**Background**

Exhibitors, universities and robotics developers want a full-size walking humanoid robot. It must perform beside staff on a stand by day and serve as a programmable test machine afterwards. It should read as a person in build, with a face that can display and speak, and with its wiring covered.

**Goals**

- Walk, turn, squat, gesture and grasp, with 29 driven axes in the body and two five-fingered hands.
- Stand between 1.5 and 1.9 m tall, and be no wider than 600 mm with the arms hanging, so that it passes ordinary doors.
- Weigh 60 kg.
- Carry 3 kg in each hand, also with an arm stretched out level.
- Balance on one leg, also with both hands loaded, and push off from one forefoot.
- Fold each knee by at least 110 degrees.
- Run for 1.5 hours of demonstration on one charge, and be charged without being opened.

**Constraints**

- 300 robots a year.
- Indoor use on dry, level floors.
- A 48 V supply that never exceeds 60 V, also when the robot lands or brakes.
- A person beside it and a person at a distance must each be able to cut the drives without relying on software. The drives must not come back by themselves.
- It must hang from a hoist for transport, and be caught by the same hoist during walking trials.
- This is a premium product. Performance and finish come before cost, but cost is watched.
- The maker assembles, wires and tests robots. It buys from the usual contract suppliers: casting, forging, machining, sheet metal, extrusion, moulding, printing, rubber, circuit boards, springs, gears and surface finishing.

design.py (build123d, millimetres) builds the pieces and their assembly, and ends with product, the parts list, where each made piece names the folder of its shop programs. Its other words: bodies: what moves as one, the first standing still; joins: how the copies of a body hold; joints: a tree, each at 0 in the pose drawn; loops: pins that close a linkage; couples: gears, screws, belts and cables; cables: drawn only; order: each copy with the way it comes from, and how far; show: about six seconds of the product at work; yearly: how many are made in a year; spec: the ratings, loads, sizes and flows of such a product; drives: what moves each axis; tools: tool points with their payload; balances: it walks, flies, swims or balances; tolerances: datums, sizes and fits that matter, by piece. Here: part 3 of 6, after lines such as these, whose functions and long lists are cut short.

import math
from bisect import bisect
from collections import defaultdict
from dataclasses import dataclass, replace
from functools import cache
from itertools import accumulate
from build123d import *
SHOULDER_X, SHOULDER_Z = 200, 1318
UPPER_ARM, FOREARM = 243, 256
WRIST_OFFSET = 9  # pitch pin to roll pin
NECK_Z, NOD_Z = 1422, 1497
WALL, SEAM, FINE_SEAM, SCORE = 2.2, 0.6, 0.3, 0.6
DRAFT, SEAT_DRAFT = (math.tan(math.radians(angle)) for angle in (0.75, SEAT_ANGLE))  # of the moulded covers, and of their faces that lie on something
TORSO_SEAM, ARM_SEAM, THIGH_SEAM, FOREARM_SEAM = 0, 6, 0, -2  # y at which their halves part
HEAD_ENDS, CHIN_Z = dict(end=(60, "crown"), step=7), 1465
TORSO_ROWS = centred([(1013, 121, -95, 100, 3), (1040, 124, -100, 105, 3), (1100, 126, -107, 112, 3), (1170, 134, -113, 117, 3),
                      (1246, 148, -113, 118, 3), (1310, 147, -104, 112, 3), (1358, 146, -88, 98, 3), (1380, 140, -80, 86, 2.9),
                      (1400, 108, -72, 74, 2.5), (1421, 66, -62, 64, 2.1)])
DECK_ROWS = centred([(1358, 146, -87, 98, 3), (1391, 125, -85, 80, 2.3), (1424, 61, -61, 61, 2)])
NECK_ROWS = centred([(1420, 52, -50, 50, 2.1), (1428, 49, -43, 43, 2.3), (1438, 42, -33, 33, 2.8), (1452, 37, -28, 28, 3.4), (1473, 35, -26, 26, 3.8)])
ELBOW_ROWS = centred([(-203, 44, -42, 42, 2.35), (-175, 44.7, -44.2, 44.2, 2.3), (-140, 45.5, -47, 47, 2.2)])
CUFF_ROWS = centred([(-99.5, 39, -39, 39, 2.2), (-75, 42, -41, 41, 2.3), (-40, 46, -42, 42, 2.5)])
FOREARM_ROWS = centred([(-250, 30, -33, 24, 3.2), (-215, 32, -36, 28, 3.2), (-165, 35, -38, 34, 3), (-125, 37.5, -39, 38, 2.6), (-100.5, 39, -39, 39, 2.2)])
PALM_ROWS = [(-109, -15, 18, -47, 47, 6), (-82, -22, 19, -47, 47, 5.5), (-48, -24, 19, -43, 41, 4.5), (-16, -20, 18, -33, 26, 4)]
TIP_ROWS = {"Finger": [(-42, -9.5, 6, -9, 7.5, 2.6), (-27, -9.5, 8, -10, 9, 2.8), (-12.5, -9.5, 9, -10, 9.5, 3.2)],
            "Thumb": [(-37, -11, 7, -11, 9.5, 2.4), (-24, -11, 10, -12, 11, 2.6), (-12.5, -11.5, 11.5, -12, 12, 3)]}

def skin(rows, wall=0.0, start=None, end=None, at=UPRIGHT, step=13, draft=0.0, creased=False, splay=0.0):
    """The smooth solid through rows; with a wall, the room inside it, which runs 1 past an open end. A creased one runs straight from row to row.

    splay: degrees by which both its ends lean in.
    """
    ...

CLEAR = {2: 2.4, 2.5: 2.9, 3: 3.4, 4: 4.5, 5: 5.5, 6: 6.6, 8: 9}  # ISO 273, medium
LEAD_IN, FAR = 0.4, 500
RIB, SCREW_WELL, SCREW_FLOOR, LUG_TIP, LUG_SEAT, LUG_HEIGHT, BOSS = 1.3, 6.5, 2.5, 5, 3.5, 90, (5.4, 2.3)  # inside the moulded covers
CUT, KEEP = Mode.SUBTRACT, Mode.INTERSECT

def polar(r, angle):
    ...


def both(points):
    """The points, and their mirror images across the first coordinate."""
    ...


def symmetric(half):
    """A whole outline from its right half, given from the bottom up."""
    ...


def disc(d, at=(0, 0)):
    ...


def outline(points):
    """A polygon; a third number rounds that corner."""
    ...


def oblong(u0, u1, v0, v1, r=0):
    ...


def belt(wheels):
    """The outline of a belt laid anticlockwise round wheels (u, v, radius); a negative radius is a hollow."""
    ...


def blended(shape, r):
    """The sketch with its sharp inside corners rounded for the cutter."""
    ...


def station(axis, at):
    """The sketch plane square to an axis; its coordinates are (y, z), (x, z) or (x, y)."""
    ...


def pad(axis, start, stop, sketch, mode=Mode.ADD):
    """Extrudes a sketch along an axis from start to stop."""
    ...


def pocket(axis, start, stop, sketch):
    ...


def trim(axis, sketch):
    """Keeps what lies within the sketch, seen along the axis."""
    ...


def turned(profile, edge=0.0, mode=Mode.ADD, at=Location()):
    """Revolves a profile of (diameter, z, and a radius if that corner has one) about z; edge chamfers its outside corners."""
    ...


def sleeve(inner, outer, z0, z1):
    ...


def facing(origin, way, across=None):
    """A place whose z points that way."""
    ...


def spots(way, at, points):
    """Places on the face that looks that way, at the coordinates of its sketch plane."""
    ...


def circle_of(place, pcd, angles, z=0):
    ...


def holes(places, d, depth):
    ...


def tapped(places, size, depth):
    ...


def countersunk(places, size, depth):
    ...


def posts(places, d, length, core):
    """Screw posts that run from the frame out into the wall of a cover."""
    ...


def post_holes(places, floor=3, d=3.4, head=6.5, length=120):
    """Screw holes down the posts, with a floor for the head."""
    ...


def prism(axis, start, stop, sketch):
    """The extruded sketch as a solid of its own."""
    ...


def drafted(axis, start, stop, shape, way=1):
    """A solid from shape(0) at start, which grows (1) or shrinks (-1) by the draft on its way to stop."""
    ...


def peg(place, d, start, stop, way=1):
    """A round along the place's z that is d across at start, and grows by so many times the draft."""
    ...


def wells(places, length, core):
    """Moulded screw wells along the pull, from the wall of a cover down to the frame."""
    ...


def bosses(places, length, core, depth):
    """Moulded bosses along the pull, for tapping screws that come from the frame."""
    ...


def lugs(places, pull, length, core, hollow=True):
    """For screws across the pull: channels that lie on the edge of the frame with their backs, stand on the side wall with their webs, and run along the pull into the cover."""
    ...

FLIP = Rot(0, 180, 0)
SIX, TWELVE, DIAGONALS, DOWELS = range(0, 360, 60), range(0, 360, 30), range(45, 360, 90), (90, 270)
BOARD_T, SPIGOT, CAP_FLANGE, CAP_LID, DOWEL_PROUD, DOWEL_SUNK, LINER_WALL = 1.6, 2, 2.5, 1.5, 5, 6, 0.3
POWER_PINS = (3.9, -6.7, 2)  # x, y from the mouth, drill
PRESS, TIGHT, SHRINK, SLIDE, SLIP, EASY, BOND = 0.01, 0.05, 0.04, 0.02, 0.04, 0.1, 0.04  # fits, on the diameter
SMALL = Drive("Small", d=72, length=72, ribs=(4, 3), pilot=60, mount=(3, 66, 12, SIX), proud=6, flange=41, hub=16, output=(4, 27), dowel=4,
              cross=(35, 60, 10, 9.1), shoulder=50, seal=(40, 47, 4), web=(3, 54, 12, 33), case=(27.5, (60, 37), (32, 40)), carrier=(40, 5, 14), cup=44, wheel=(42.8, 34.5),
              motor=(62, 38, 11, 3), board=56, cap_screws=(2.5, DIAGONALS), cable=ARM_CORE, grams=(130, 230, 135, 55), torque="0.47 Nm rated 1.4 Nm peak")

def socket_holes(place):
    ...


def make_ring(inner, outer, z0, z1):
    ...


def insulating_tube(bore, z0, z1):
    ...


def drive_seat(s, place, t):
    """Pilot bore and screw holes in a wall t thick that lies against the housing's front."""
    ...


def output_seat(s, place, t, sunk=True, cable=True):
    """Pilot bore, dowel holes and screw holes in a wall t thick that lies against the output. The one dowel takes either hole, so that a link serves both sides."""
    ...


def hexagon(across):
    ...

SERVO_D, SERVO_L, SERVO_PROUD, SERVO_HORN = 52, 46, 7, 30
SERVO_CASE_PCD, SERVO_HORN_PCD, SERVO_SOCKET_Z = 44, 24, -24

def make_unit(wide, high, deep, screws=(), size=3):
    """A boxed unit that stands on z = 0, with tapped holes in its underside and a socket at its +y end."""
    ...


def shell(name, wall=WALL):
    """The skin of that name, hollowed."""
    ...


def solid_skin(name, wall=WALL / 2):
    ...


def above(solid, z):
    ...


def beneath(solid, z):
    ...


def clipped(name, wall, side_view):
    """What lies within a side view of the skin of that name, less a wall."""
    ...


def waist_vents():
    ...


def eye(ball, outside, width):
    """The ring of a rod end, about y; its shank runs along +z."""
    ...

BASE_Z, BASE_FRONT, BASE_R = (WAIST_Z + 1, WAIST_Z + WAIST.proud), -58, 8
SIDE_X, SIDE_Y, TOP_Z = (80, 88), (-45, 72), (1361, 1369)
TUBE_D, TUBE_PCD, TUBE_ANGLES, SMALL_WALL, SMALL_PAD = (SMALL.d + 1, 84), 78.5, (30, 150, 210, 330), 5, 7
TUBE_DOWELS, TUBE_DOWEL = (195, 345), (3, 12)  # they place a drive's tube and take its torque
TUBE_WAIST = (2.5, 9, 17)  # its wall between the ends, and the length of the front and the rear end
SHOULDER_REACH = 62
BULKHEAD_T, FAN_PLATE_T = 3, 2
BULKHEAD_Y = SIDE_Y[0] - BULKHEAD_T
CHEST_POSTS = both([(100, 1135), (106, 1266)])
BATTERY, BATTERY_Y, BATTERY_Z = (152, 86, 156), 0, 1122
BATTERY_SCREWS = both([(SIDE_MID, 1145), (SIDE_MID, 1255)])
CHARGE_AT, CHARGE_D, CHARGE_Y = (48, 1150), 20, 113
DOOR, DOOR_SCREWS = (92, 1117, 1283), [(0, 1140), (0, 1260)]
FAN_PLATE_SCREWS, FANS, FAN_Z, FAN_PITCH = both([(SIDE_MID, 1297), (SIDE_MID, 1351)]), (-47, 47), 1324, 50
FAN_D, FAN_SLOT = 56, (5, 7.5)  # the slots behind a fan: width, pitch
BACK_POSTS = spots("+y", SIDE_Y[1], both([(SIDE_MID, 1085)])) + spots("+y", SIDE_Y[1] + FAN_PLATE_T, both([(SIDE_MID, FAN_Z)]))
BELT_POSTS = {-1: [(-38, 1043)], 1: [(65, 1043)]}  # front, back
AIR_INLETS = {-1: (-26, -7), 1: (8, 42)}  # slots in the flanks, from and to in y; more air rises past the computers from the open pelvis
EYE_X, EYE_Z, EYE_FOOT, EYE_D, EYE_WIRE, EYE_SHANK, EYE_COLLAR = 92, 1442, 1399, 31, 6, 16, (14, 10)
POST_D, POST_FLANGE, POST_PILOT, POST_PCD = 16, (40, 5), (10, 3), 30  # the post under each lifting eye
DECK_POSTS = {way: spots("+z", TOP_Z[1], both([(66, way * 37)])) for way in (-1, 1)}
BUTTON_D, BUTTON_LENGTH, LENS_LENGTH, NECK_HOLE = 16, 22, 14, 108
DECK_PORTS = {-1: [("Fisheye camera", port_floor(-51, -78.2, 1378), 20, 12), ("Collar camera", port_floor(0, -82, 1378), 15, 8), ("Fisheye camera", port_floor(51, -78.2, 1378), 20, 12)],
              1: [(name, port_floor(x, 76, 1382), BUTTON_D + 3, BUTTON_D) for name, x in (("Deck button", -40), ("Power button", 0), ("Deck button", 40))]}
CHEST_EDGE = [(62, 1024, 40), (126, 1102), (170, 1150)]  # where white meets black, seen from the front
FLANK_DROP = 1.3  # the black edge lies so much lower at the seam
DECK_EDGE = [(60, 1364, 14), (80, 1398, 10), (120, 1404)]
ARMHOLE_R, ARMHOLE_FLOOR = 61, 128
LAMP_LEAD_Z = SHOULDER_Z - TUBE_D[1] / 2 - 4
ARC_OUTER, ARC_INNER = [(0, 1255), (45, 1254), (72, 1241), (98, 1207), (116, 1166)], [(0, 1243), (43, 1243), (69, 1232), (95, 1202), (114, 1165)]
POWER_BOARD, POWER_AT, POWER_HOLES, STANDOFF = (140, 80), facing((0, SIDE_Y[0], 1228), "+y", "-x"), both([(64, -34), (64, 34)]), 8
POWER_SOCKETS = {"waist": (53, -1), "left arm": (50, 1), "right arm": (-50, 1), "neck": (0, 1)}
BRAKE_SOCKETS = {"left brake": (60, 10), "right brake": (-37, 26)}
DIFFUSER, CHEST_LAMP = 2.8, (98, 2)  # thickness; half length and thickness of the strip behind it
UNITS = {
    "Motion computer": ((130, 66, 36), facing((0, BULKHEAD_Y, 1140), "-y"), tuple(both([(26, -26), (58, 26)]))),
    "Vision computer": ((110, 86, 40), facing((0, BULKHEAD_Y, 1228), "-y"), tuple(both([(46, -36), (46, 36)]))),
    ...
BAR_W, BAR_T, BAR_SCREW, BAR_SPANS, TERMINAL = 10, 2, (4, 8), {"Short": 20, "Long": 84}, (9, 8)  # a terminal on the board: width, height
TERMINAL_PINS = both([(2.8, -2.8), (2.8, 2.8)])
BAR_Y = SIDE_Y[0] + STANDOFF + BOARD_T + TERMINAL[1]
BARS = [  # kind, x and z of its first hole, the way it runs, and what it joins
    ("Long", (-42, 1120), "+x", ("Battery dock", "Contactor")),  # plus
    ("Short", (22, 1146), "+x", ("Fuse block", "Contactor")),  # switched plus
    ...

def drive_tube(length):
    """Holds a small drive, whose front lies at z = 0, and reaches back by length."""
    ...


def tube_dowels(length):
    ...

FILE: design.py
@cache
def make_shoulder_light():
    with BuildPart() as ring:
        turned([(TUBE_D[0], 0), (TUBE_D[1], 0), (TUBE_D[1], 8, 2), (TUBE_D[0], 8)])
        turned(sleeve(TUBE_PCD - 3, TUBE_PCD + 3, 0, 4), mode=CUT)  # room for the lamp ring
        pocket("z", 0, 3, oblong(-1.5, 1.5, -FAR, -TUBE_PCD / 2))  # and for its lead
    return ring.part


def make_lamp_ring():
    return make_ring(TUBE_PCD - 2.6, TUBE_PCD + 2.6, 0, 3)


def armhole(r):
    return disc(2 * r, (0, SHOULDER_Z))


@cache
def make_armhole_bezel():
    """The dish in which the shoulder's light ring stands."""
    r, floor, centre = ARMHOLE_R - SEAM, ARMHOLE_FLOOR + WALL, (0, SHOULDER_Z)
    with BuildPart() as bezel:
        add(solid_skin("torso", 0))
        pad("x", ARMHOLE_FLOOR, FAR, armhole(r), KEEP)
        pad("x", floor - 7, floor, disc(TUBE_D[1] + 4, centre))
        pocket("x", floor, FAR, armhole(r - WALL))
        pocket("x", 0, floor, disc(TUBE_D[1] + 0.3, centre))
        holes(spots("+x", floor, [(0, LAMP_LEAD_Z - 0.5)]), 3.5, WALL)
    return bezel.part


@cache
def make_eye_post():
    """A caught fall that pulls the eye sideways with 500 N bends it with 90 MPa."""
    (flange, t), (pilot, deep), high = POST_FLANGE, POST_PILOT, EYE_FOOT - TOP_Z[1]
    with BuildPart() as post:
        turned([(0, -deep), (pilot - SLIDE, -deep), (pilot - SLIDE, 0), (flange, 0), (flange, t), (POST_D + 3, t), (POST_D, t + 1.5), (POST_D, high), (0, high)], LEAD_IN)
        holes(circle_of(Pos(), POST_PCD, DIAGONALS, t), CLEAR[4], t)
        tapped([Pos(0, 0, high)], 8, EYE_SHANK + 5)
    return post.part


@cache
def make_lifting_eye():
    """A teardrop loop, whose two legs run together into the collar."""
    (collar, top), r = EYE_COLLAR, EYE_D / 2
    root, centre = Vector(EYE_WIRE / 2 + 0.1, top - 4), Vector(0, EYE_Z - EYE_FOOT)
    reach = root - centre
    x, z, _ = centre + Vector(*polar(r, math.degrees(math.atan2(reach.Y, reach.X) + math.acos(r / reach.length))))
    with BuildPart() as bolt:
        with BuildLine(Plane.XZ) as loop:
            Line((root.X, root.Y), (x, z))
            ThreePointArc((x, z), (0, centre.Y + r), (-x, z))
            Line((-x, z), (-root.X, root.Y))
        path = loop.wire()
        sweep(Plane(path @ 0, z_dir=path % 0) * disc(EYE_WIRE), path)
        turned([(0, -EYE_SHANK), (8, -EYE_SHANK), (8, 0), (collar, 0), (collar, top - 2.5), (collar - 5, top), (0, top)])
    return bolt.part


def on_power_board(name):
    x, edge = POWER_SOCKETS[name]
    return Pos(-x, edge * POWER_BOARD[1] / 2, BOARD_T) * Rot(0, 0, 90 - 90 * edge)


@cache
def make_power_board():
    with BuildPart() as board:
        pad("z", 0, BOARD_T, oblong(-POWER_BOARD[0] / 2, POWER_BOARD[0] / 2, -POWER_BOARD[1] / 2, POWER_BOARD[1] / 2))
        holes(spots("+z", BOARD_T, POWER_HOLES), 3.2, BOARD_T)
        for name in POWER_SOCKETS:
            socket_holes(on_power_board(name))
        for x, v in BRAKE_SOCKETS.values():
            socket_holes(Pos(-x, v - POWER_PINS[1], BOARD_T))
        holes(spots("+z", BOARD_T, [(x + u, y + v) for x, y in board_terminals() for u, v in TERMINAL_PINS]), POWER_PINS[2], BOARD_T)
    return board.part


def terminals(name):
    """Where the bars lie on that unit; x points along each bar."""
    return [facing((x, BAR_Y, z), "+y", way) * Pos(end * BAR_SPANS[kind], 0) * Rot(0, 0, 180 * end) for kind, (x, z), way, ends in BARS for end in (0, 1) if ends[end] == name]


def board_terminals():
    return [tuple((POWER_AT.inverse() * place).position)[:2] for place in terminals("Power board")]


def unit_terminals(name):
    return [UNITS[name][1].inverse() * place for place in terminals(name)]


@cache
def make_power_unit(name):
    """Each screw terminal lies in a bay, which keeps its bar from turning."""
    size, _, points = UNITS[name]
    half = BAR_W / 2 + 0.5
    with BuildPart() as unit:
        add(make_unit(*size, points))
        for place in unit_terminals(name):
            extrude(place * oblong(-half, FAR, -half, half, 1), amount=size[2], mode=CUT)
        tapped(unit_terminals(name), *BAR_SCREW)
    return unit.part


@cache
def make_bus_bar(kind):
    span, half = BAR_SPANS[kind], BAR_W / 2
    with BuildPart() as bar:
        pad("z", 0, BAR_T, oblong(-half, span + half, -half, half, 2))
        holes(spots("+z", BAR_T, [(0, 0), (span, 0)]), CLEAR[BAR_SCREW[0]], BAR_T)
    return bar.part


@cache
def make_board_terminal():
    """z = 0 is the face that takes the bar."""
    half, high = TERMINAL[0] / 2, TERMINAL[1]
    with BuildPart() as terminal:
        pad("z", -high, 0, oblong(-half, half, -half, half))
        tapped([Pos()], BAR_SCREW[0], high)
    return terminal.part


@cache
def make_standoff():
    with BuildPart() as pillar:
        pad("z", 0, STANDOFF, hexagon(5.5) - disc(3))
    return pillar.part


@cache
def make_battery():
    """It is charged in place, by a socket that reaches through the door."""
    (wide, deep, high), back = BATTERY, BATTERY_Y + BATTERY[1]
    with BuildPart() as pack:
        pad("y", BATTERY_Y, BATTERY_Y + deep, oblong(-wide / 2, wide / 2, BATTERY_Z, BATTERY_Z + high, 6))
        for _, z in BATTERY_SCREWS[::2]:
            pad("y", SIDE_Y[1], SIDE_Y[1] + 4, oblong(-SIDE_X[1] - 1, SIDE_X[1] + 1, z - 8, z + 8, 4))
        for z in (BATTERY_Z + 6, BATTERY_Z + high - 12):  # ribs that guide it between the sides, onto its dock
            pad("z", z, z + 6, outline(symmetric([(wide / 2 - 1, BATTERY_Y), (SIDE_X[0] - 0.4, BATTERY_Y + 12), (SIDE_X[0] - 0.4, SIDE_Y[1])])))
        pocket("x", -45, 45, outline([(back, 1200), (back - 16, 1200, 4), (back - 16, 1238, 4), (back - 4, 1238, 2), (back - 4, 1224), (back, 1224)]))  # grip
        pad("y", back, CHARGE_Y, disc(CHARGE_D, CHARGE_AT))
        holes(spots("+y", CHARGE_Y, [CHARGE_AT]), CHARGE_D - 6, 10)
        holes(spots("+y", SIDE_Y[1] + 4, BATTERY_SCREWS), CLEAR[4], 4)
        tapped(spots("+y", BATTERY_Y + deep, DOOR_SCREWS), 3, 7)
    return pack.part


@cache
def make_fan():
    with BuildPart() as fan:
        pad("z", 0, 15, oblong(-30, 30, -30, 30, 4) - disc(57))
        pad("z", 0, 13, disc(24))
        with PolarLocations(0, 7):
            add(Pos(20, 0, 7) * Rot(35, 0, 0) * Solid.make_box(16, 12, 1, Plane((-9, -6, -0.5))))
        pad("z", 0, 1.5, oblong(-29, 29, -1.5, 1.5) + oblong(-1.5, 1.5, -29, 29))
        tapped(circle_of(FLIP, FAN_PITCH * math.sqrt(2), DIAGONALS), 3, 15)
    return fan.part


@cache
def make_stop_button():
    with BuildPart() as button:
        turned([(0, -12), (22, -12), (22, 0), (28, 0), (28, 36), (30, 38), (30, 48, 6), (0, 49)])
    return button.part


@cache
def make_stop_contacts():
    with BuildPart() as block:
        turned([(0, -34), (29, -34), (29, -FAN_PLATE_T), (22, -FAN_PLATE_T), (22, -13), (0, -13)])
    return block.part


@cache
def make_deck_button():
    with BuildPart() as button:
        turned([(0, -BUTTON_LENGTH), (BUTTON_D, -BUTTON_LENGTH), (BUTTON_D, 0), (BUTTON_D + 2, 0), (BUTTON_D + 2, 1.5, 0.7), (12, 1.5), (12, 0.7), (0, 0.7)])
    return button.part


@cache
def make_lens(thread):
    """A camera in a threaded barrel: its domed lens lies in a bezel."""
    with BuildPart() as camera:
        turned([(0, -LENS_LENGTH), (thread, -LENS_LENGTH), (thread, 0), (thread + 4, 0), (thread + 4, 1.5, 0.5), (thread + 1, 1.5), (thread, 0.5), (0, 0.5)])
        add(above(Pos(0, 0, 2.5 - 0.65 * thread) * Solid.make_sphere(0.65 * thread), 0.3))
    return camera.part


def arc_outline(grow=0.0):
    """The light strip across the chest, seen from the front."""
    line = lambda half, way: [(x, z + way * grow) for x, z in [*((-x, z) for x, z in half[:0:-1]), *half]]
    outer, inner = line(ARC_OUTER, 1), line(ARC_INNER, -1)
    outer[0], outer[-1] = (outer[0][0] - grow, outer[0][1]), (outer[-1][0] + grow, outer[-1][1])
    with BuildSketch() as sketch:
        with BuildLine():
            Spline(*outer)
            Line(outer[-1], inner[-1])
            Spline(*inner[::-1])
            Line(inner[0], outer[0])
        make_face()
    return sketch.sketch


def below(edge, shift):
    """All that lies under an edge of the torso's covers."""
    return outline([(edge[-1][0], 900), *[(x, z + shift, *r) for x, z, *r in edge[::-1]], *[(-x, z + shift, *r) for x, z, *r in edge], (-edge[-1][0], 900)])


@cache
def white_shell():
    with BuildPart() as cover:
        add(shell("torso"))
        pocket("y", -FAR, FAR, below(CHEST_EDGE, SEAM))
        trim("y", below([*DECK_EDGE, (170, 1404)], -SEAM))
        pocket("x", -FAR, FAR, armhole(ARMHOLE_R))
    return cover.part


@cache
def make_chest():
    with BuildPart() as chest:
        add(white_shell())
        pocket("x", -FAR, FAR, oblong(TORSO_SEAM - SEAM / 2, FAR, 900, 1500))
        pocket("y", -FAR, 0, arc_outline(0.2))
        bosses(spots("-y", BULKHEAD_Y, CHEST_POSTS), 80, solid_skin("torso"), 20)
    return chest.part


@cache
def make_chest_light():
    with BuildPart() as diffuser:
        add(shell("torso", DIFFUSER))
        pad("y", -FAR, 0, arc_outline(), KEEP)
    return diffuser.part


@cache
def make_chest_lamp():
    """The LED strip as it lies along the back of the diffuser."""
    half, t = CHEST_LAMP
    with BuildPart() as strip:
        add(solid_skin("torso", DIFFUSER))
        pad("y", -FAR, 0, arc_outline() & oblong(-half, half, 900, 1500), KEEP)
        add(solid_skin("torso", DIFFUSER + t), mode=CUT)
    return strip.part

@cache
def make_back():
    (half, z0, z1), (wide, pitch) = DOOR, FAN_SLOT
    with BuildPart() as back:
        add(white_shell())
        pocket("x", -FAR, FAR, oblong(-FAR, TORSO_SEAM + SEAM / 2, 900, 1500))
        pocket("y", 0, FAR, oblong(-half, half, z0, z1, 8))
        for fan in spots("+y", SIDE_Y[1] + FAN_PLATE_T + 0.3, [(x, FAN_Z) for x in FANS]):  # ducts lead all of the fans' air to the slots
            add(solid_skin("torso").intersect(peg(fan, FAN_D + 3 + 2 * RIB, 0, 50).cut(peg(fan, FAN_D + 3, -1, 51, -1))).solids())
        rows = [(k * pitch, math.sqrt((FAN_D / 2) ** 2 - (abs(k) * pitch + wide / 4) ** 2)) for k in range(-3, 4)]
        pocket("y", 0, FAR, Sketch([*(oblong(x - w, x + w, FAN_Z + z - wide / 2, FAN_Z + z + wide / 2, 2.4) for x in FANS for z, w in rows), disc(30.6, (0, FAN_Z))]))
        wells(BACK_POSTS, 60, solid_skin("torso"))
    return back.part


@cache
def make_battery_door():
    half, z0, z1 = DOOR
    screws = spots("+y", BATTERY_Y + BATTERY[1], DOOR_SCREWS)
    with BuildPart() as door:
        add(shell("torso"))
        pad("y", 0, FAR, oblong(SEAM - half, half - SEAM, z0 + SEAM, z1 - SEAM, 8), KEEP)
        pocket("y", 0, FAR, disc(CHARGE_D + 1, CHARGE_AT))
        wells(screws, 50, solid_skin("torso"))
    return door.part


def belt_screws(way):
    return spots("+x", SIDE_X[1], BELT_POSTS[way]) + spots("-x", -SIDE_X[1], BELT_POSTS[way])


def air_inlets(way):
    return Sketch([oblong(*AIR_INLETS[way], z, z + 4, 1.9) for z in range(1028, 1088, 8)])


def over_floor(way, rise=0.0):
    """The side view of all that lies above the abdomen's floor, which slopes by its draft."""
    z = TORSO_ROWS[0][0] + 0.1 + rise
    return outline([(-way * 20, z - 20 * SEAT_DRAFT), (way * 200, z + 200 * SEAT_DRAFT), (way * 200, 1500), (-way * 20, 1500)])


def round_base():
    """The opening in the abdomen's floor, which widens toward the seam by the draft."""
    x, r, front, back = SIDE_X[1] + SEAM, BASE_R + SEAM, BASE_FRONT - SEAM, SIDE_Y[1] + SEAM
    return outline(symmetric([(x, front, r), (x + back * DRAFT, TORSO_SEAM), (x, back, r)]))


def over_flanks(way):
    """What lies above the abdomen's edge, which falls toward the seam by its draft."""
    rise = Vector(0, way, 1.2 * DRAFT) * FAR
    return extrude(station("y", -way) * (oblong(-160, 160, 1000, 1500) - below(CHEST_EDGE, -FLANK_DROP)), rise.length, rise, mode=Mode.PRIVATE)


@cache
def make_abdomen(way):
    """Its front (-1) or back (1) half. Its floor closes round the torso's base."""
    low = TORSO_ROWS[0][0]
    with BuildPart() as belt_cover:
        add(solid_skin("torso", 0))
        add(clipped("torso", WALL, over_floor(way, WALL)), mode=CUT)
        trim("x", over_floor(way) & oblong(TORSO_SEAM + way * SEAM / 2, way * FAR, 900, 1500))
        pocket("z", low, low + WALL + 2, round_base() + waist_vents())
        lugs(belt_screws(way), "-+"[way > 0] + "y", 65, solid_skin("torso"))
        add(over_flanks(way), mode=CUT)
        pocket("x", -FAR, FAR, air_inlets(way))
    return belt_cover.part


def port(place, d, thread):
    """The room of a sunk port, with the hole in its floor."""
    return peg(place, d, 0, 70, 4).fuse(place * Pos(0, 0, -WALL - 0.5) * Solid.make_cylinder(thread / 2 + 0.15, WALL + 1))


@cache
def make_deck(way):
    """The collar's front (-1) or back (1) half: an upright band under a crease, and a cone up to the neck."""
    top = DECK_ROWS[-1][0]
    with BuildPart() as deck:
        add(solid_skin("deck", 0))
        add(beneath(solid_skin("deck", WALL), top - WALL), mode=CUT)
        for _, place, d, thread in DECK_PORTS[way]:
            cup = place * prism("z", -WALL, 40, belt([(0, 0, d / 2 + 1.5), (0, -way * 40, d / 2 + 2.5)]))
            add(solid_skin("deck").intersect(cup).solids())
            add(port(place, d, thread), mode=CUT)
        pocket("y", -FAR, FAR, below([*DECK_EDGE, (170, 1404)], 0))
        holes(spots("+z", top, [(0, 0)]), NECK_HOLE, 2 * WALL)
        trim("x", oblong(TORSO_SEAM + way * SEAM / 2, way * FAR, 900, 1500))
        holes(spots("+z", top, both([(EYE_X, 0)])), EYE_COLLAR[0] + 4, 40)
        wells(DECK_POSTS[way], 60, solid_skin("deck"))
    return deck.part


# ---------------------------------------------------------------- Neck and head (heights from the floor)

FORK_Y, FORK_BASE, NECK_CHEEK, NECK_R = 14, 6, 6, 27
THROAT = (18, 1432, 21, 38)  # the drum between the neck's pillars: half width, foot, how far it stands before the axis, radius
NECK_SCREWS = spots("-y", -FORK_Y, both([(26, 1464)]))
NOD_SERVO = facing((SERVO_L / 2, 0, NOD_Z), "+x", "-y")
HEAD_HUB_X = SERVO_L / 2 + SERVO_PROUD
VISOR_Y, VISOR_T = -52, 2
VISOR_TAB_X, VISOR_TABS = 69, [(-41, 1562), (-41, 1624)]
VISOR_SCREWS = spots("+x", VISOR_TAB_X, VISOR_TABS) + spots("-x", -VISOR_TAB_X, VISOR_TABS)
HEAD_SHELF, HEAD_FRONT, HEAD_BACK = 1530, -72, 58
DISPLAY, DISPLAY_AT, DISPLAY_HOLES = (96, 58, 7), facing((0, HEAD_FRONT, 1602), "-y"), ((-38, 0), (38, 0))
CAMERA, CAMERA_AT, CAMERA_HOLES = (60, 20, 16), facing((0, HEAD_FRONT, 1552), "-y"), ((-22, 0), (22, 0))
USB_HUB, USB_HUB_AT, USB_HUB_HOLES = (40, 24, 10), facing((0, HEAD_BACK - 9, 1584), "-y"), ((-14, 0), (14, 0))
CHIN_BUMP = (20, 4, -76, -58)  # half width, height, from and to in y
SPEAKER_Z, HEAD_SIDE = 1562, 32
HEAD_POSTS = [place for way in (1, -1) for place in spots("-+"[way > 0] + "x", way * HEAD_SIDE, [(HEAD_BACK - 4.5, 1552), (HEAD_BACK - 4.5, 1594)])]


@cache
def make_neck_fork():
    inner, outer, floor = SERVO_L / 2, SERVO_L / 2 + NECK_CHEEK, NECK_Z + FORK_BASE
    with BuildPart() as fork:
        pad("x", -outer, outer, blended(disc(2 * NECK_R, (0, NOD_Z)) + oblong(-FORK_Y, FORK_Y, NECK_Z, NOD_Z), 7.5))
        pocket("y", -FAR, FAR, oblong(-inner, inner, floor, 1600, 6.5))
        pocket("x", 0, FAR, belt([(0, NOD_Z, SERVO_HORN / 2 + 1), (0, 1600, SERVO_HORN / 2 + 1)]) + oblong(-FAR, FAR, NOD_Z + 4, 1600))
        holes(circle_of(facing((0, 0, floor), "+z"), SERVO_HORN_PCD, DIAGONALS), CLEAR[3], FORK_BASE)
        holes(spots("+z", floor, [(0, 0)]), 11, FORK_BASE)
        countersunk(circle_of(NOD_SERVO, SERVO_CASE_PCD, (45, 135), NECK_CHEEK), 3, NECK_CHEEK)
        countersunk(circle_of(NOD_SERVO * FLIP, SERVO_CASE_PCD, DIAGONALS, SERVO_L + NECK_CHEEK), 3, NECK_CHEEK)
        tapped([Rot(0, 0, turn) * place for place in NECK_SCREWS for turn in (0, 180)], 3, 7)
    return fork.part


def throat(grow=0.0):
    """The recess between the neck's pillars."""
    half, foot, front, r = THROAT
    niche = drafted("y", 0, -100, lambda more: oblong(-half - grow - more, half + grow + more, foot - grow - more, NOD_Z + 20, 4 + grow + more))
    return niche.cut(prism("z", NECK_Z, NOD_Z + 30, disc(2 * (r - grow), (0, r - front))))


@cache
def make_neck_cover():
    """Two flared pillars with a drum between them. The same half serves in front and behind."""
    low, top, fall = NECK_ROWS[0][0] + 0.1, NECK_ROWS[-1][0] - 0.1, 100 * SEAT_DRAFT
    with BuildPart() as cover:
        add(solid_skin("neck", 0))
        add(throat(), mode=CUT)
        add(solid_skin("neck", WALL).cut(throat(WALL)).solids(), mode=CUT)
        trim("x", outline([(-FINE_SEAM / 2, low), (-FINE_SEAM / 2, top), (-100, top - fall), (-100, low + fall)]))
        wells(NECK_SCREWS, 20, solid_skin("neck"))
    return cover.part


@cache
def make_head_frame():
    with BuildPart() as frame:
        pad("x", HEAD_HUB_X, HEAD_HUB_X + 6, belt([(0, NOD_Z, 18), (34, HEAD_SHELF + 1, 4), (-34, HEAD_SHELF + 1, 4)]))
        pad("z", HEAD_SHELF, HEAD_SHELF + 7, oblong(-42, 42, HEAD_FRONT, HEAD_BACK) - oblong(-24, 18, -40, 44, 8))
        pad("y", HEAD_FRONT, HEAD_FRONT + 4, outline(symmetric([(42, HEAD_SHELF), (46, 1632, 6)])) - oblong(-22, 22, 1580, 1620, 6))
        pad("y", HEAD_BACK - 9, HEAD_BACK, outline(symmetric([(HEAD_SIDE, HEAD_SHELF), (HEAD_SIDE, 1606, 6)])))
        pad("y", HEAD_FRONT, HEAD_FRONT + 3, oblong(-12, 12, CHIN_Z, HEAD_SHELF))
        add(solid_skin("head", WALL + 0.5).intersect(pad("z", CHIN_Z, CHIN_Z + WALL, oblong(-FAR, FAR, -FAR, VISOR_Y - SEAM), Mode.PRIVATE)).solids())  # closes the chin
        half, high, *depth = CHIN_BUMP
        pad("y", *depth, outline(symmetric([(half - 8, CHIN_Z - high, 12), (half, CHIN_Z), (half, CHIN_Z + 1)])))
        for x in (-32, 28):
            pad("x", x, x + 4, outline([(HEAD_FRONT + 2, HEAD_SHELF + 2), (-30, HEAD_SHELF + 2), (HEAD_FRONT + 2, 1590)]))
        holes(circle_of(NOD_SERVO, SERVO_HORN_PCD, DIAGONALS, SERVO_PROUD + 6), CLEAR[3], 6)
        holes([DISPLAY_AT * Pos(*p) for p in DISPLAY_HOLES] + [CAMERA_AT * Pos(*p) for p in CAMERA_HOLES], CLEAR[3], 4)
        holes([NOD_SERVO * Pos(0, 0, SERVO_PROUD + 6)], 11, 6)
        pocket("y", HEAD_FRONT, HEAD_FRONT + 4, oblong(-10, 10, 1546, 1558, 4))
        holes(HEAD_POSTS, 2.3, 9)
        holes([USB_HUB_AT * Pos(*p) for p in USB_HUB_HOLES], CLEAR[3], 9)
        holes(spots("+y", HEAD_BACK, [(0, SPEAKER_Z)]), 14, 9)
    return frame.part


@cache
def make_speaker():
    with BuildPart() as speaker:
        turned([(0, 0), (36, 0), (36, 9), (32, 9), (10, 5), (0, 5)])
    return speaker.part


@cache
def make_visor_rim():
    """The visor is glued onto it, and comes off with it."""
    with BuildPart() as rim:
        add(solid_skin("head", VISOR_T + 0.15))
        add(solid_skin("head", 2 * WALL + 1), mode=CUT)
        trim("x", oblong(VISOR_Y - 8, VISOR_Y, CHIN_Z + 2 * WALL, 1800))
        for way in (1, -1):
            for y, z in VISOR_TABS:
                pad("x", way * (VISOR_TAB_X - 8), way * VISOR_TAB_X, oblong(VISOR_Y - 7, y + 5, z - 5, z + 5, 2))
        holes(VISOR_SCREWS, 2.3, 8)
    return rim.part


def neck_opening():
    return prism("z", 1400, 1492, oblong(-FAR, 41, -100, 50, 22))


def sound_slots():
    return prism("y", 0, FAR, Sketch([oblong(-14, 14, SPEAKER_Z + k * 6 - 1.2, SPEAKER_Z + k * 6 + 1.2) for k in range(-2, 3)]))


def head_screws(way=1):
    return [place for place in HEAD_POSTS + VISOR_SCREWS if way * place.position.X > 0]


@cache
def make_head_shell():
    """The left half; the halves meet behind the visor."""
    with BuildPart() as cover:
        add(shell("skull"))
        trim("x", oblong(VISOR_Y + 0.15, FAR, CHIN_Z, 1800))
        trim("y", oblong(FINE_SEAM / 2, FAR, 1400, 1800))
        add(neck_opening(), mode=CUT)
        add(sound_slots(), mode=CUT)
        wells(head_screws(), 60, solid_skin("skull"))
    return cover.part


@cache
def make_visor():
    with BuildPart() as visor:
        add(shell("head", VISOR_T))
        trim("x", oblong(-FAR, VISOR_Y, CHIN_Z, 1800))
    return visor.part


# ---------------------------------------------------------------- Upper arm (about the shoulder)

SLEEVE_D, CRADLE_NECK, CRADLE_CHANNEL, CRADLE_SLOT = 80, 23, 20.5, 17
ROLL_FACE, CRADLE_BACK = -29, 31
ARM_ROLL_DRIVE = facing((0, ROLL_FACE, 0), "-y", "+z")
SHOULDER_OUTPUT = facing((-SHOULDER_REACH, 0, 0), "+x", "+y")
ARM_CHEEK = ROLL_FACE - SMALL.proud
ARM_BASE, ARM_FLAT, ARM_BASE_HOLE = (-56, -46), 41, (38, (0, 6))
ARM_CHEEK_SIZE, ARM_CHEEK_FILLET, ARM_RECESS = (60, 12, 40), 8, (38, 9)  # width, thickness, width of its front; the recess for the screws and the lead's channel
ARM_YAW_DRIVE = facing((0, 0, -132), "-z")
ARM_TUBE = ARM_BASE[0] - ARM_YAW_DRIVE.position.Z
ARM_FRONT_POSTS = spots("+x", ARM_FLAT, [(0, -51), (0, -65)])
ARM_REAR_POSTS = spots("+y", TUBE_D[1] / 2, both([(9, -51)]))


@cache
def make_shoulder_cradle():
    end, floor = 20, ROLL_FACE - SMALL_WALL
    with BuildPart() as cradle:
        pad("y", floor, CRADLE_BACK, disc(SLEEVE_D))
        neck = outline([(-SHOULDER_REACH, -CRADLE_NECK), (0, -CRADLE_NECK), (0, SLEEVE_D / 2 - 1), (-49, 52, 3), (-49, CRADLE_NECK), (-SHOULDER_REACH, CRADLE_NECK)])
        pad("y", -end, end, blended(disc(SLEEVE_D) + neck, 5.5))
        pocket("y", ROLL_FACE, CRADLE_BACK, disc(SMALL.d + 1) + oblong(SMALL_PAD - SHOULDER_REACH, 0, -CRADLE_CHANNEL, CRADLE_CHANNEL, 5.5))
        pocket("y", -CRADLE_SLOT, CRADLE_BACK, oblong(0, FAR, -CRADLE_SLOT, CRADLE_SLOT))  # the driver's way to the screws
        drive_seat(SMALL, ARM_ROLL_DRIVE, SMALL_WALL)
        output_seat(SMALL, SHOULDER_OUTPUT, SMALL_PAD, sunk=False)
    return cradle.part


def make_bracket_bush():
    return insulating_tube(SMALL.hub, SPIGOT + 0.2, SMALL_PAD)


@cache
def make_arm_bracket():
    """Shoulder pitch bends the cheek across its thickness, so it fills the cover and runs into the base with a large fillet."""
    r, (wide, thick, flat), (recess, channel), blend = TUBE_D[1] / 2, ARM_CHEEK_SIZE, ARM_RECESS, ARM_CHEEK_FILLET
    half, front, floor, top = wide / 2, ARM_CHEEK - thick, ARM_CHEEK - SMALL_PAD, ARM_BASE[1]
    nose = outline(symmetric([(flat / 2, front, 10), (half, floor + 0.5, 4), (half, ARM_CHEEK, 10), polar(r, -25)]))
    with BuildPart() as bracket:
        pad("z", ARM_BASE[0], CRADLE_NECK, (belt([(0, 0, r), (12, r - 3, 3), (-12, r - 3, 3)]) + nose) & oblong(-ARM_FLAT, ARM_FLAT, -FAR, FAR))
        pocket("x", -FAR, FAR, outline([(ARM_CHEEK, top, blend), (FAR, top), (FAR, FAR), (ARM_CHEEK, FAR)]))
        pocket("y", front, ARM_CHEEK, oblong(-FAR, FAR, -20, FAR) - belt([(0, 0, 22), (6 - half, -26, 12), (half - 6, -26, 12)]))
        pocket("y", front, floor, disc(recess) + oblong(-channel / 2, channel / 2, -FAR, 0))
        pocket("z", *ARM_BASE, disc(*ARM_BASE_HOLE))
        output_seat(SMALL, facing((0, ARM_CHEEK, 0), "-y"), SMALL_PAD)
        holes(circle_of(Pos(), TUBE_PCD, TUBE_ANGLES, ARM_BASE[1]), CLEAR[3], ARM_BASE[1] - ARM_BASE[0])
        holes([ARM_YAW_DRIVE * p * FLIP for p in tube_dowels(ARM_TUBE)], TUBE_DOWEL[0] + 2 * PRESS, ARM_BASE[1] - ARM_BASE[0])
        tapped(ARM_FRONT_POSTS[:1] + [Rot(0, 0, 180) * ARM_FRONT_POSTS[0]] + ARM_REAR_POSTS, 3, 10)  # for either arm
    return bracket.part


@cache
def make_arm_tube():
    with BuildPart() as tube:
        drive_tube(ARM_TUBE)
        pocket("z", -ARM_TUBE, 2 - SMALL.board_back, oblong(-7, 7, 0, FAR))  # the plug's way to the drive
        z = ARM_YAW_DRIVE.position.Z - ARM_FRONT_POSTS[1].position.Z
        for way in (1, -1):  # a flat and a thread for the cover of either arm
            pocket("z", -ARM_TUBE, TUBE_WAIST[2] - ARM_TUBE, oblong(way * ARM_FLAT, way * FAR, -20, 20))
            tapped(spots("-+"[way > 0] + "x", way * ARM_FLAT, [(0, z)]), 3, 6)
    return tube.part


def cradle_slot():
    """The cradle and the roll drive's lead swing in it."""
    return oblong(-21.5, CRADLE_BACK + 10, -36.5, FAR, 8)


def arm_half(way, screws):
    with BuildPart() as cover:
        add(shell("arm"))
        pocket("x", -FAR, FAR, oblong(ARM_SEAM + way * SEAM / 2, -way * FAR, -FAR, FAR))
        pocket("x", -FAR, FAR, cradle_slot())
        pocket("y", ROLL_FACE - SMALL_WALL - 1, 0, disc(SLEEVE_D + 2))
        if way < 0:
            lugs(screws, "-y", 50, solid_skin("arm"), hollow=False)
        else:
            wells(screws, 20, solid_skin("arm"))
    return cover.part


@cache
def make_arm_front():
    return arm_half(-1, ARM_FRONT_POSTS)


@cache
def make_arm_back():
    return arm_half(1, ARM_REAR_POSTS)


# ---------------------------------------------------------------- Elbow and forearm (about the elbow)

ELBOW_REACH = UPPER_ARM + ARM_YAW_DRIVE.position.Z - SMALL.proud
ELBOW_FACE, ELBOW_NECK_END, ELBOW_BORE = -26, 31, SMALL.d + 2.5
ELBOW_END = ELBOW_FACE + SMALL.length
CATCH_HOLE, CATCH_DEPTH, BARB = 4.5, 8.5, 0.5  # the elbow disc's catches
ELBOW_DRIVE = facing((ELBOW_FACE, 0, 0), "-x", "-y")
ARM_YAW_OUTPUT = facing((0, 0, ELBOW_REACH), "-z")
CUFF_SEAT = (CRADLE_NECK + 1, 12, 24)  # at the top of the cradle's neck: half width, height, and where it has run out
ELBOW_POSTS = spots("+y", CUFF_SEAT[0], both([(21, ELBOW_REACH - 5)]))
ELBOW_CHEEK = ELBOW_FACE - SMALL.proud
FOREARM_BASE, FOREARM_SHELF = (-50, -42.5), (22, 2.5)  # the bracket's shelf: from and to in z; half width, and the bevel that clears the cradle when the elbow is folded
TWIST_SERVO = facing((0, 0, FOREARM_BASE[0] - SERVO_L), "-z", "-y")
SPINE_TOP = FOREARM_BASE[0] - SERVO_L - SERVO_PROUD
SPINE_HEAD, SPINE_T, WRIST_GAP, WRIST_R, WRIST_PIN = (22, 15, 27), 8, 14, 6.5, 5
WRIST_BALL, WRIST_NECK, WRIST_BALL_OFF, WRIST_BALL_X, TOP_BALL_Z, WRIST_PLAY = 12, 4.5, 9, 14, -124, 0.1
WRIST_BALL_Y = -SPINE_HEAD[1] - WRIST_BALL_OFF
FOREARM_POSTS = [(0, -140), (0, -228)]
INSET = (24, -115)  # half width, top
RAM_D, RAM_CASE, RAM_MOTOR, RAM_ROD = 17, 110, 48, 68  # the motor and its gear lie behind RAM_MOTOR
HAND_BOX, HAND_BOX_AT, HAND_BOX_HOLES = (26, 68, 10), facing((0, SPINE_T / 2, -183), "+y", "-x"), ((0, -30), (0, 30))
ELBOW_PLATE_R, ELBOW_CAP = 34, (9, 2, 20, -60)  # the cap on it: height, wall, its tail's half width and end
ELBOW_CAP_SCREWS = spots("-x", ELBOW_CHEEK - SMALL_PAD, both([(26, 0)]))
CUFF_EDGE = [(-60, -66), (16, -61, 24), (27, -58, 6), (38, -43, 6), (60, -43)]  # its top, seen from the front


@cache
def make_elbow_cradle():
    floor = ELBOW_FACE - SMALL_WALL
    with BuildPart() as cradle:
        pad("x", floor, ELBOW_END, disc(SLEEVE_D))
        pad("x", floor, ELBOW_NECK_END, blended(disc(SLEEVE_D) + oblong(-CRADLE_NECK, CRADLE_NECK, 0, ELBOW_REACH), 9.5))
        half, high, out = CUFF_SEAT
        pad("x", floor, ELBOW_NECK_END, outline(symmetric([(CRADLE_NECK, ELBOW_REACH - out), (half, ELBOW_REACH - high), (half, ELBOW_REACH)])))
        pocket("x", ELBOW_FACE, ELBOW_END, disc(ELBOW_BORE) + oblong(-CRADLE_CHANNEL, CRADLE_CHANNEL, 0, ELBOW_REACH - SMALL_PAD, 5.5))
        pocket("x", -CRADLE_SLOT, ELBOW_END, oblong(-CRADLE_SLOT, CRADLE_SLOT, -FAR, 0))  # the driver's way to the screws
        drive_seat(SMALL, ELBOW_DRIVE, SMALL_WALL)
        output_seat(SMALL, ARM_YAW_OUTPUT, SMALL_PAD, sunk=False)
        tapped(ELBOW_POSTS + [Rot(0, 0, 180) * p for p in ELBOW_POSTS], 3, 10)  # either arm
        holes(spots("+y", SLEEVE_D / 2, [(ELBOW_END - CATCH_DEPTH, 0)]), CATCH_HOLE, SLEEVE_D)
    return cradle.part


def cuff_screws():
    return [Pos(0, 0, -UPPER_ARM) * p for p in ELBOW_POSTS]


def cuff_arch():
    """Room for the folded forearm."""
    return outline([(-60, 97 - UPPER_ARM), (-19, 68 - UPPER_ARM, 12), (-19, -UPPER_ARM), (-60, -UPPER_ARM)])


@cache
def make_elbow_cuff():
    with BuildPart() as cuff:
        add(shell("elbow"))
        pocket("x", -FAR, FAR, cuff_arch())
        lugs(cuff_screws(), "-z", 70, solid_skin("elbow"))
        trim("x", oblong(-FAR, FAR, ELBOW_ROWS[0][0], ELBOW_ROWS[-1][0]))
    return cuff.part


@cache
def make_elbow_disc():
    """Snaps into the cradle; a pin pushed through either catch hole frees it."""
    bore, catch, end = ELBOW_BORE, 1.6 - CATCH_DEPTH, -1.6 - CATCH_DEPTH
    with BuildPart() as arms:
        turned([(bore - 2.4, 0), (bore - 0.4, 0), (bore - 0.4, end), (bore - 2.4, end)])
        trim("z", oblong(-FAR, FAR, -4, 4))
    with BuildPart() as barbs:
        turned([(bore - 1, catch), (bore + 2 * BARB, catch), (bore + 2 * BARB, catch - 0.8), (bore - 1, end)])
        trim("z", oblong(-FAR, FAR, -1.5, 1.5))
    with BuildPart() as cover:
        turned([(0, 3.5), (SMALL.d - 10, 2), (SMALL.d - 2, 0), (SLEEVE_D, 0), (SLEEVE_D - 3, 4.5, 4), (0, 6)])
        pad("z", -1.5, 0, disc(bore - 0.4) - disc(bore - 2.4) - oblong(-FAR, FAR, -6, 6))
        add([arms.part, barbs.part])
    return cover.part


@cache
def make_forearm_bracket():
    (low, high), (half, bevel) = FOREARM_BASE, FOREARM_SHELF
    with BuildPart() as bracket:
        pad("x", ELBOW_CHEEK - SMALL_PAD, ELBOW_CHEEK, blended(disc(2 * ELBOW_PLATE_R) + oblong(-half, half, low, 0), 8))
        pad("x", ELBOW_CHEEK, half, outline(symmetric([(half, low), (half, high - bevel), (half - bevel, high)])))
        output_seat(SMALL, facing((ELBOW_CHEEK, 0, 0), "-x", "+y"), SMALL_PAD)
        countersunk(circle_of(Pos(), SERVO_CASE_PCD, DIAGONALS, high), 3, high - low)
        tapped(ELBOW_CAP_SCREWS, 3, SMALL_PAD)
    return bracket.part


@cache
def make_elbow_cap():
    """Covers the bracket's screws and the cable that leaves the elbow's bore."""
    (high, wall, half, end), face = ELBOW_CAP, ELBOW_CHEEK - SMALL_PAD
    plan = lambda less, end: blended(disc(2 * (ELBOW_PLATE_R - less)) + oblong(less - half, half - less, end, 0), 8 + less)
    with BuildPart() as cap:
        pad("x", face, face - high, plan(0, end))
        chamfer([e for e in cap.faces().sort_by(Axis.X)[0].edges() if e.center().Z > end + 1], 1.5)
        pocket("x", face, face - high + wall, plan(wall, end - 1) - Sketch([disc(10, (p.position.Y, 0)) for p in ELBOW_CAP_SCREWS]))
        post_holes(ELBOW_CAP_SCREWS)
    return cap.part


def over_cuff():
    return prism("y", -FAR, FAR, outline([*CUFF_EDGE, (60, 0), (-60, 0)]))


@cache
def make_forearm_cuff():
    low, face = CUFF_ROWS[0][0], TWIST_SERVO.position.Z
    with BuildPart() as cuff:
        add(shell("cuff"))
        add(solid_skin("cuff").intersect(pad("z", low, face, disc(FAR) - disc(SERVO_HORN + 4), Mode.PRIVATE)).solids())
        add(over_cuff(), mode=CUT)
        countersunk(circle_of(TWIST_SERVO, SERVO_CASE_PCD, DIAGONALS, face - low), 3, face - low)
    return cuff.part


@cache
def make_forearm_spine():
    wide, deep, high = SPINE_HEAD
    lug = WRIST_GAP / 2 + 5
    with BuildPart() as spine:
        pad("x", -wide, wide, blended(oblong(-SPINE_T / 2, SPINE_T / 2, -FOREARM, SPINE_TOP) + disc(2 * WRIST_R, (0, -FOREARM)), 5.5))
        pad("x", -wide, wide, oblong(-deep, deep, SPINE_TOP - high, SPINE_TOP))
        trim("y", outline(symmetric([(lug, -FAR), (lug, -225, 20), (wide, SPINE_TOP - high - 12, 20), (wide, 0)])))
        pocket("y", -FAR, FAR, oblong(-WRIST_GAP / 2, WRIST_GAP / 2, -FAR, 11 - FOREARM, 3.5))
        pocket("y", -FAR, FAR, belt([(0, -168, 8), (0, -200, 5.5)]))
        holes(spots("+x", lug, [(0, -FOREARM)]), WRIST_PIN - 2 * PRESS, 2 * lug)
        holes(circle_of(Pos(), SERVO_HORN_PCD, DIAGONALS, SPINE_TOP), CLEAR[3], high)
        pocket("y", -deep, deep, oblong(-4.5, 4.5, SPINE_TOP - 18, SPINE_TOP + 10, 4.4))  # the cables' way out of the servo
        tapped(spots("-y", -deep, both([(WRIST_BALL_X, TOP_BALL_Z)])), 4, 10)
        holes(spots("+y", SPINE_T / 2, FOREARM_POSTS) + [HAND_BOX_AT * Pos(*p) for p in HAND_BOX_HOLES], CLEAR[3], SPINE_T)
    return spine.part


def wrist_room():
    return outline([(-FAR, -240), (-8, -240), (20, -246), (FAR, -246), (FAR, -FAR), (-FAR, -FAR)])


@cache
def make_forearm_cover(way):
    """Its front (-1), which is glued to the inset, or its back (1)."""
    half, top = INSET
    screws = spots("+y", SPINE_T / 2, FOREARM_POSTS)
    with BuildPart() as cover:
        add(shell("forearm"))
        trim("x", oblong(FOREARM_SEAM + way * SEAM / 2, way * FAR, -FAR, 0))
        pocket("x", -FAR, FAR, wrist_room())
        if way < 0:
            pocket("y", -FAR, 0, oblong(-half - 0.15, half + 0.15, -FAR, top + 0.15, 9.15))
        else:
            wells(screws, 50, solid_skin("forearm"))
    return cover.part


@cache
def make_forearm_inset():
    half, top = INSET
    rows = [(z, x0, x1, y0 - 2.5, y1, n) for z, x0, x1, y0, y1, n in FOREARM_ROWS]
    screws = spots("-y", -SPINE_T / 2, FOREARM_POSTS)
    with BuildPart() as room:  # for the rams
        add(skin(rows, 1.5))
        trim("y", oblong(2 - half, half - 2, -FAR, top - 2, 7))
    with BuildPart() as inset:
        add(skin(rows))
        add(solid_skin("forearm", WALL), mode=CUT)
        add(room.part, mode=CUT)
        pad("y", -FAR, -8, outline(symmetric([(half - 7, -249, 3), (half, -236, 6), (half, top, 9)])), KEEP)
        posts(screws, 6.5, 50, skin(rows, 0.7))
        holes([p * FLIP for p in screws], 2.3, 11)
    return inset.part


@cache
def make_ram_case():
    """The linear servo of the wrist: its eye is at the origin and it points to +z."""
    with BuildPart() as case:
        turned([(0, 7), (4.4, 7), (4.4, 11), (RAM_D, 15), (RAM_D, 84), (10, 88), (10, RAM_CASE), (6.06, RAM_CASE), (6.06, RAM_MOTOR), (0, RAM_MOTOR)])
        eye(WRIST_BALL, 16, 4.5)
    return case.part


@cache
def make_ram_rod():
    with BuildPart() as rod:
        turned([(0, 7), (4.4, 7), (4.4, 12), (6, 14), (6, RAM_ROD), (0, RAM_ROD)])
        eye(WRIST_BALL, 16, 4.5)
    return rod.part


# ---------------------------------------------------------------- Wrist and hand (about the roll pin)

WRIST_Y, PALM_TOP, WRIST_BASE, HAND_LEAD = 7, PALM_ROWS[-1][0], 5, (4, 19.5)
HAND_LOOP = 11.5  # radius of the hand lead's two bends of slack, inside the forearm's back cover
PALM_SCREWS = both([(11, 0)])
TENON, TENON_SCREWS, TENON_FLOOR = (3, 13, 22), both([(8, -32)]), 4.5  # the yoke's tenon in the palm: half thickness, half width, length
KNUCKLE, FINGER_PITCH = (4, -120), 21.6
FINGERS = {"index": -1.5, "middle": -0.5, "ring": 0.5, "little": 1.5}
PROXIMAL, DISTAL, FINGER_R = 42, 32, 7.5
TANG = (12.5, 5, 6)  # of the last joint, inside the soft tip: where it starts, half thickness, half width
SLEEVES, SLEEVE_ROOM = {"Finger": (10.5, 10, 11, 2.5), "Thumb": (13.5, 12, 12.5, 6)}, (18, 9.7)  # radii at both joints, y of the side, its edge's radius; the room for the link
FINGER_Y, HEAD_Y, LINK_Y = (-10, 6.2), 6.5, (6.8, 7.8)
FINGER_SLOT, FINGER_PIN, FINGER_PLAY = (-6.5, -0.7), 2.5, 0.3
GROUND_PIN, TIP_PIN = polar(6, -40), polar(6, 220)
FINGER_LINK = math.hypot(GROUND_PIN[0] - TIP_PIN[0], PROXIMAL)
MICRO = (7, 6, 10, 48)  # finger servo: half thickness, half width, where its body starts and ends
MICRO_SCREW_Z, HORN_D, HORN_Y, HORN_PILOT, HORN_FLOOR = 30, 14, (-5.4, -0.6), 4, 2.6
HORN_HOLES = [(0, -4.7), (0, 4.7)]
THUMB_HUB = 7
SWIVEL, THUMB_REACH, THUMB_Z, THUMB_LEAN, THUMB_ROOT = (-12, -28, -34), 40, -68, 28, 9  # the last: the radius about which the thumb's root turns on the palm
THUMB_AT, THUMB_CREASES = Pos(THUMB_REACH, 0, THUMB_Z) * Rot(0, -THUMB_LEAN, 0), (17, 25, 36)
SWIVEL_SERVO = Pos(SWIVEL) * Rot(90, 0, 0) * FLIP
SWIVEL_SCREW = (SWIVEL[1] + MICRO_SCREW_Z, SWIVEL[2])
BACK_X, BACK_SCREWS = 11.5, both([(FINGER_PITCH, -62)])
BACK_TOP, BACK_WRAP = -26, (42.8, [(BACK_X, -76), (6, -92, 14), (-14, -104), (-14, -120)])  # at the knuckles it wraps round the hand's edges: from this y, along this line


@cache
def make_wrist_cross():
    half = WRIST_GAP / 2 - WRIST_PLAY
    with BuildPart() as cross:
        pad("x", -half, half, belt([(0, 0, WRIST_Y), (0, -40, WRIST_Y)]))
        trim("y", belt([(0, -WRIST_OFFSET, half), (0, 40, half)]))
        holes(spots("+x", half, [(0, 0)]), WRIST_PIN + 0.03, 2 * half)
        holes(spots("+y", WRIST_Y, [(0, -WRIST_OFFSET)]), WRIST_PIN + 0.03, 2 * WRIST_Y)
    return cross.part


@cache
def make_wrist_yoke():
    """Its tenon takes the wrist's torques, so that the screws only hold the palm on."""
    x, y, long = TENON
    deep, gap, floor = SPINE_HEAD[1], WRIST_Y + WRIST_PLAY, PALM_TOP + WRIST_BASE
    with BuildPart() as yoke:
        pad("y", -deep, deep, outline(symmetric([(16, PALM_TOP), (19.5, -4, 6), (19.5, 5, 4)])))
        pad("z", PALM_TOP - long, PALM_TOP, oblong(-x, x, -y, y, 1))
        pocket("x", -FAR, FAR, oblong(-gap, gap, floor, 50))
        tapped(spots("+x", x, TENON_SCREWS), 3, 2 * x)
        holes(spots("+x", x, [SWIVEL_SCREW]), 5, 2 * x)
        holes(spots("-y", -deep, [(0, 0)]), WRIST_PIN - 2 * PRESS, 2 * deep)
        tapped(spots("-y", -deep, both([(WRIST_BALL_X, 0)])), 4, deep - gap)
        holes(spots("+z", floor, PALM_SCREWS), CLEAR[3], WRIST_BASE)
    return yoke.part


def horn_seat(face, screws):
    """Pilot and screw holes for a finger servo's horn; the z of these places points away from the horn."""
    holes([face * FLIP], HORN_PILOT + 0.2, 2)
    post_holes(screws, HORN_FLOOR, 2.2, 4.2, 6)


@cache
def make_micro_case():
    thick, wide, start, end = MICRO
    with BuildPart() as case:
        pad("y", HORN_Y[0] + 0.4, HEAD_Y, disc(16) + oblong(-thick, thick, 0, start))
        pad("z", start, end, oblong(-thick, thick, -wide, wide, 1.5))
        pocket("y", HORN_Y[0], HORN_Y[1] + 0.1, disc(HORN_D + 0.06))
        holes(spots("+y", HEAD_Y, [GROUND_PIN]), FINGER_PIN - 2 * PRESS, 6.8)
        tapped(spots("+x", thick, [(0, MICRO_SCREW_Z)]), 2, 2 * thick)
    return case.part


@cache
def make_micro_horn():
    face, back = HORN_Y
    with BuildPart() as horn:
        pad("y", face, back, disc(HORN_D))
        pad("y", face - 1.5, face, disc(HORN_PILOT))
        tapped(spots("-y", face, HORN_HOLES), 2, back - face)
    return horn.part


def finger_section(r, y=FINGER_Y):
    return oblong(-r, r, *y, 4)

@cache
def make_proximal():
    y0, y1 = FINGER_Y
    with BuildPart() as bone:
        pad("y", y0, y1, belt([(0, 0, 8), (0, -PROXIMAL, FINGER_R - 0.5)]))
        trim("z", finger_section(8.2, (y0, y1)))
        pocket("y", HORN_Y[0], y1, disc(17.5) + outline([(-20, -3), (0, -8), (20, -8), (20, 20), (-20, 20)]))
        for a, b in ((y0, FINGER_SLOT[0] + FINGER_PLAY), (FINGER_SLOT[1] - FINGER_PLAY, y1)):
            pocket("y", a, b, disc(2 * FINGER_R + 1.6, (0, -PROXIMAL)) + outline([(-20, 26 - PROXIMAL), (0, -PROXIMAL), (20, 4 - PROXIMAL), (20, -FAR), (-20, -FAR)]))
        horn_seat(facing((0, HORN_Y[0], 0), "-y"), spots("-y", HORN_Y[0], HORN_HOLES))
        holes(spots("+y", y1, [(0, -PROXIMAL)]), FINGER_PIN + 0.2, y1 - y0)
    return bone.part


def tang(grow=0.0):
    start, x, y = TANG
    return loft([station("z", z) * oblong(-x + less - grow, x - less + grow, -1.5 - y + less - grow, -1.5 + y - less + grow, 2) for z, less in ((1 - start, 0), (-DISTAL - grow, 1.5))], mode=Mode.PRIVATE)


@cache
def make_distal():
    y0, y1 = FINGER_Y
    with BuildPart() as bone:
        pad("y", y0, y1, belt([(0, 0, FINGER_R), (0, -DISTAL, FINGER_R)]) & oblong(-FAR, FAR, -TANG[0], FAR))
        trim("z", oblong(-FINGER_R - 0.3, FINGER_R + 0.3, y0, y1, 2.5))
        add(tang())
        pocket("y", *FINGER_SLOT, disc(2 * FINGER_R + 0.6) + outline([(-20, -13), (0, -6), (20, -2), (20, 20), (-20, 20)]))
        holes(spots("+y", y1, [(0, 0)]), FINGER_PIN - TIGHT, y1 - y0)
        holes(spots("+y", y1, [TIP_PIN]), FINGER_PIN - TIGHT, y1 - FINGER_SLOT[1])
    return bone.part


@cache
def make_soft_tip(kind):
    with BuildPart() as tip:
        add(skin(TIP_ROWS[kind], start=(10, "crown"), step=2))
        add(tang(BOND), mode=CUT)
    return tip.part


def sleeve_room():
    """For the bone, the link and both joints."""
    (d, y), play = SLEEVE_ROOM, BOND / 2
    ends = outline([(-20, -19), (0, -8), (0, 4), (20, 4), (20, 20), (-20, 20)]) + outline([(-20, 21 - PROXIMAL), (0, 6 - PROXIMAL), (0, -PROXIMAL), (20, -PROXIMAL), (20, -FAR), (-20, -FAR)])
    return prism("y", -FAR, y, belt([(0, 0, 8 + play), (0, -PROXIMAL, FINGER_R - 0.5 + play)]) + disc(d) + disc(d, (0, -PROXIMAL)) + ends)


@cache
def make_sleeve(kind):
    """The soft pad and back of a finger's first joint; its side covers the link."""
    knuckle, joint, side, edge = SLEEVES[kind]
    with BuildPart() as soft:
        pad("y", FINGER_Y[0], side, belt([(0, 0, knuckle), (0, -PROXIMAL, joint)]))
        fillet(soft.faces().sort_by(Axis.Y)[-1].edges(), edge)
        add(sleeve_room(), mode=CUT)
    return soft.part
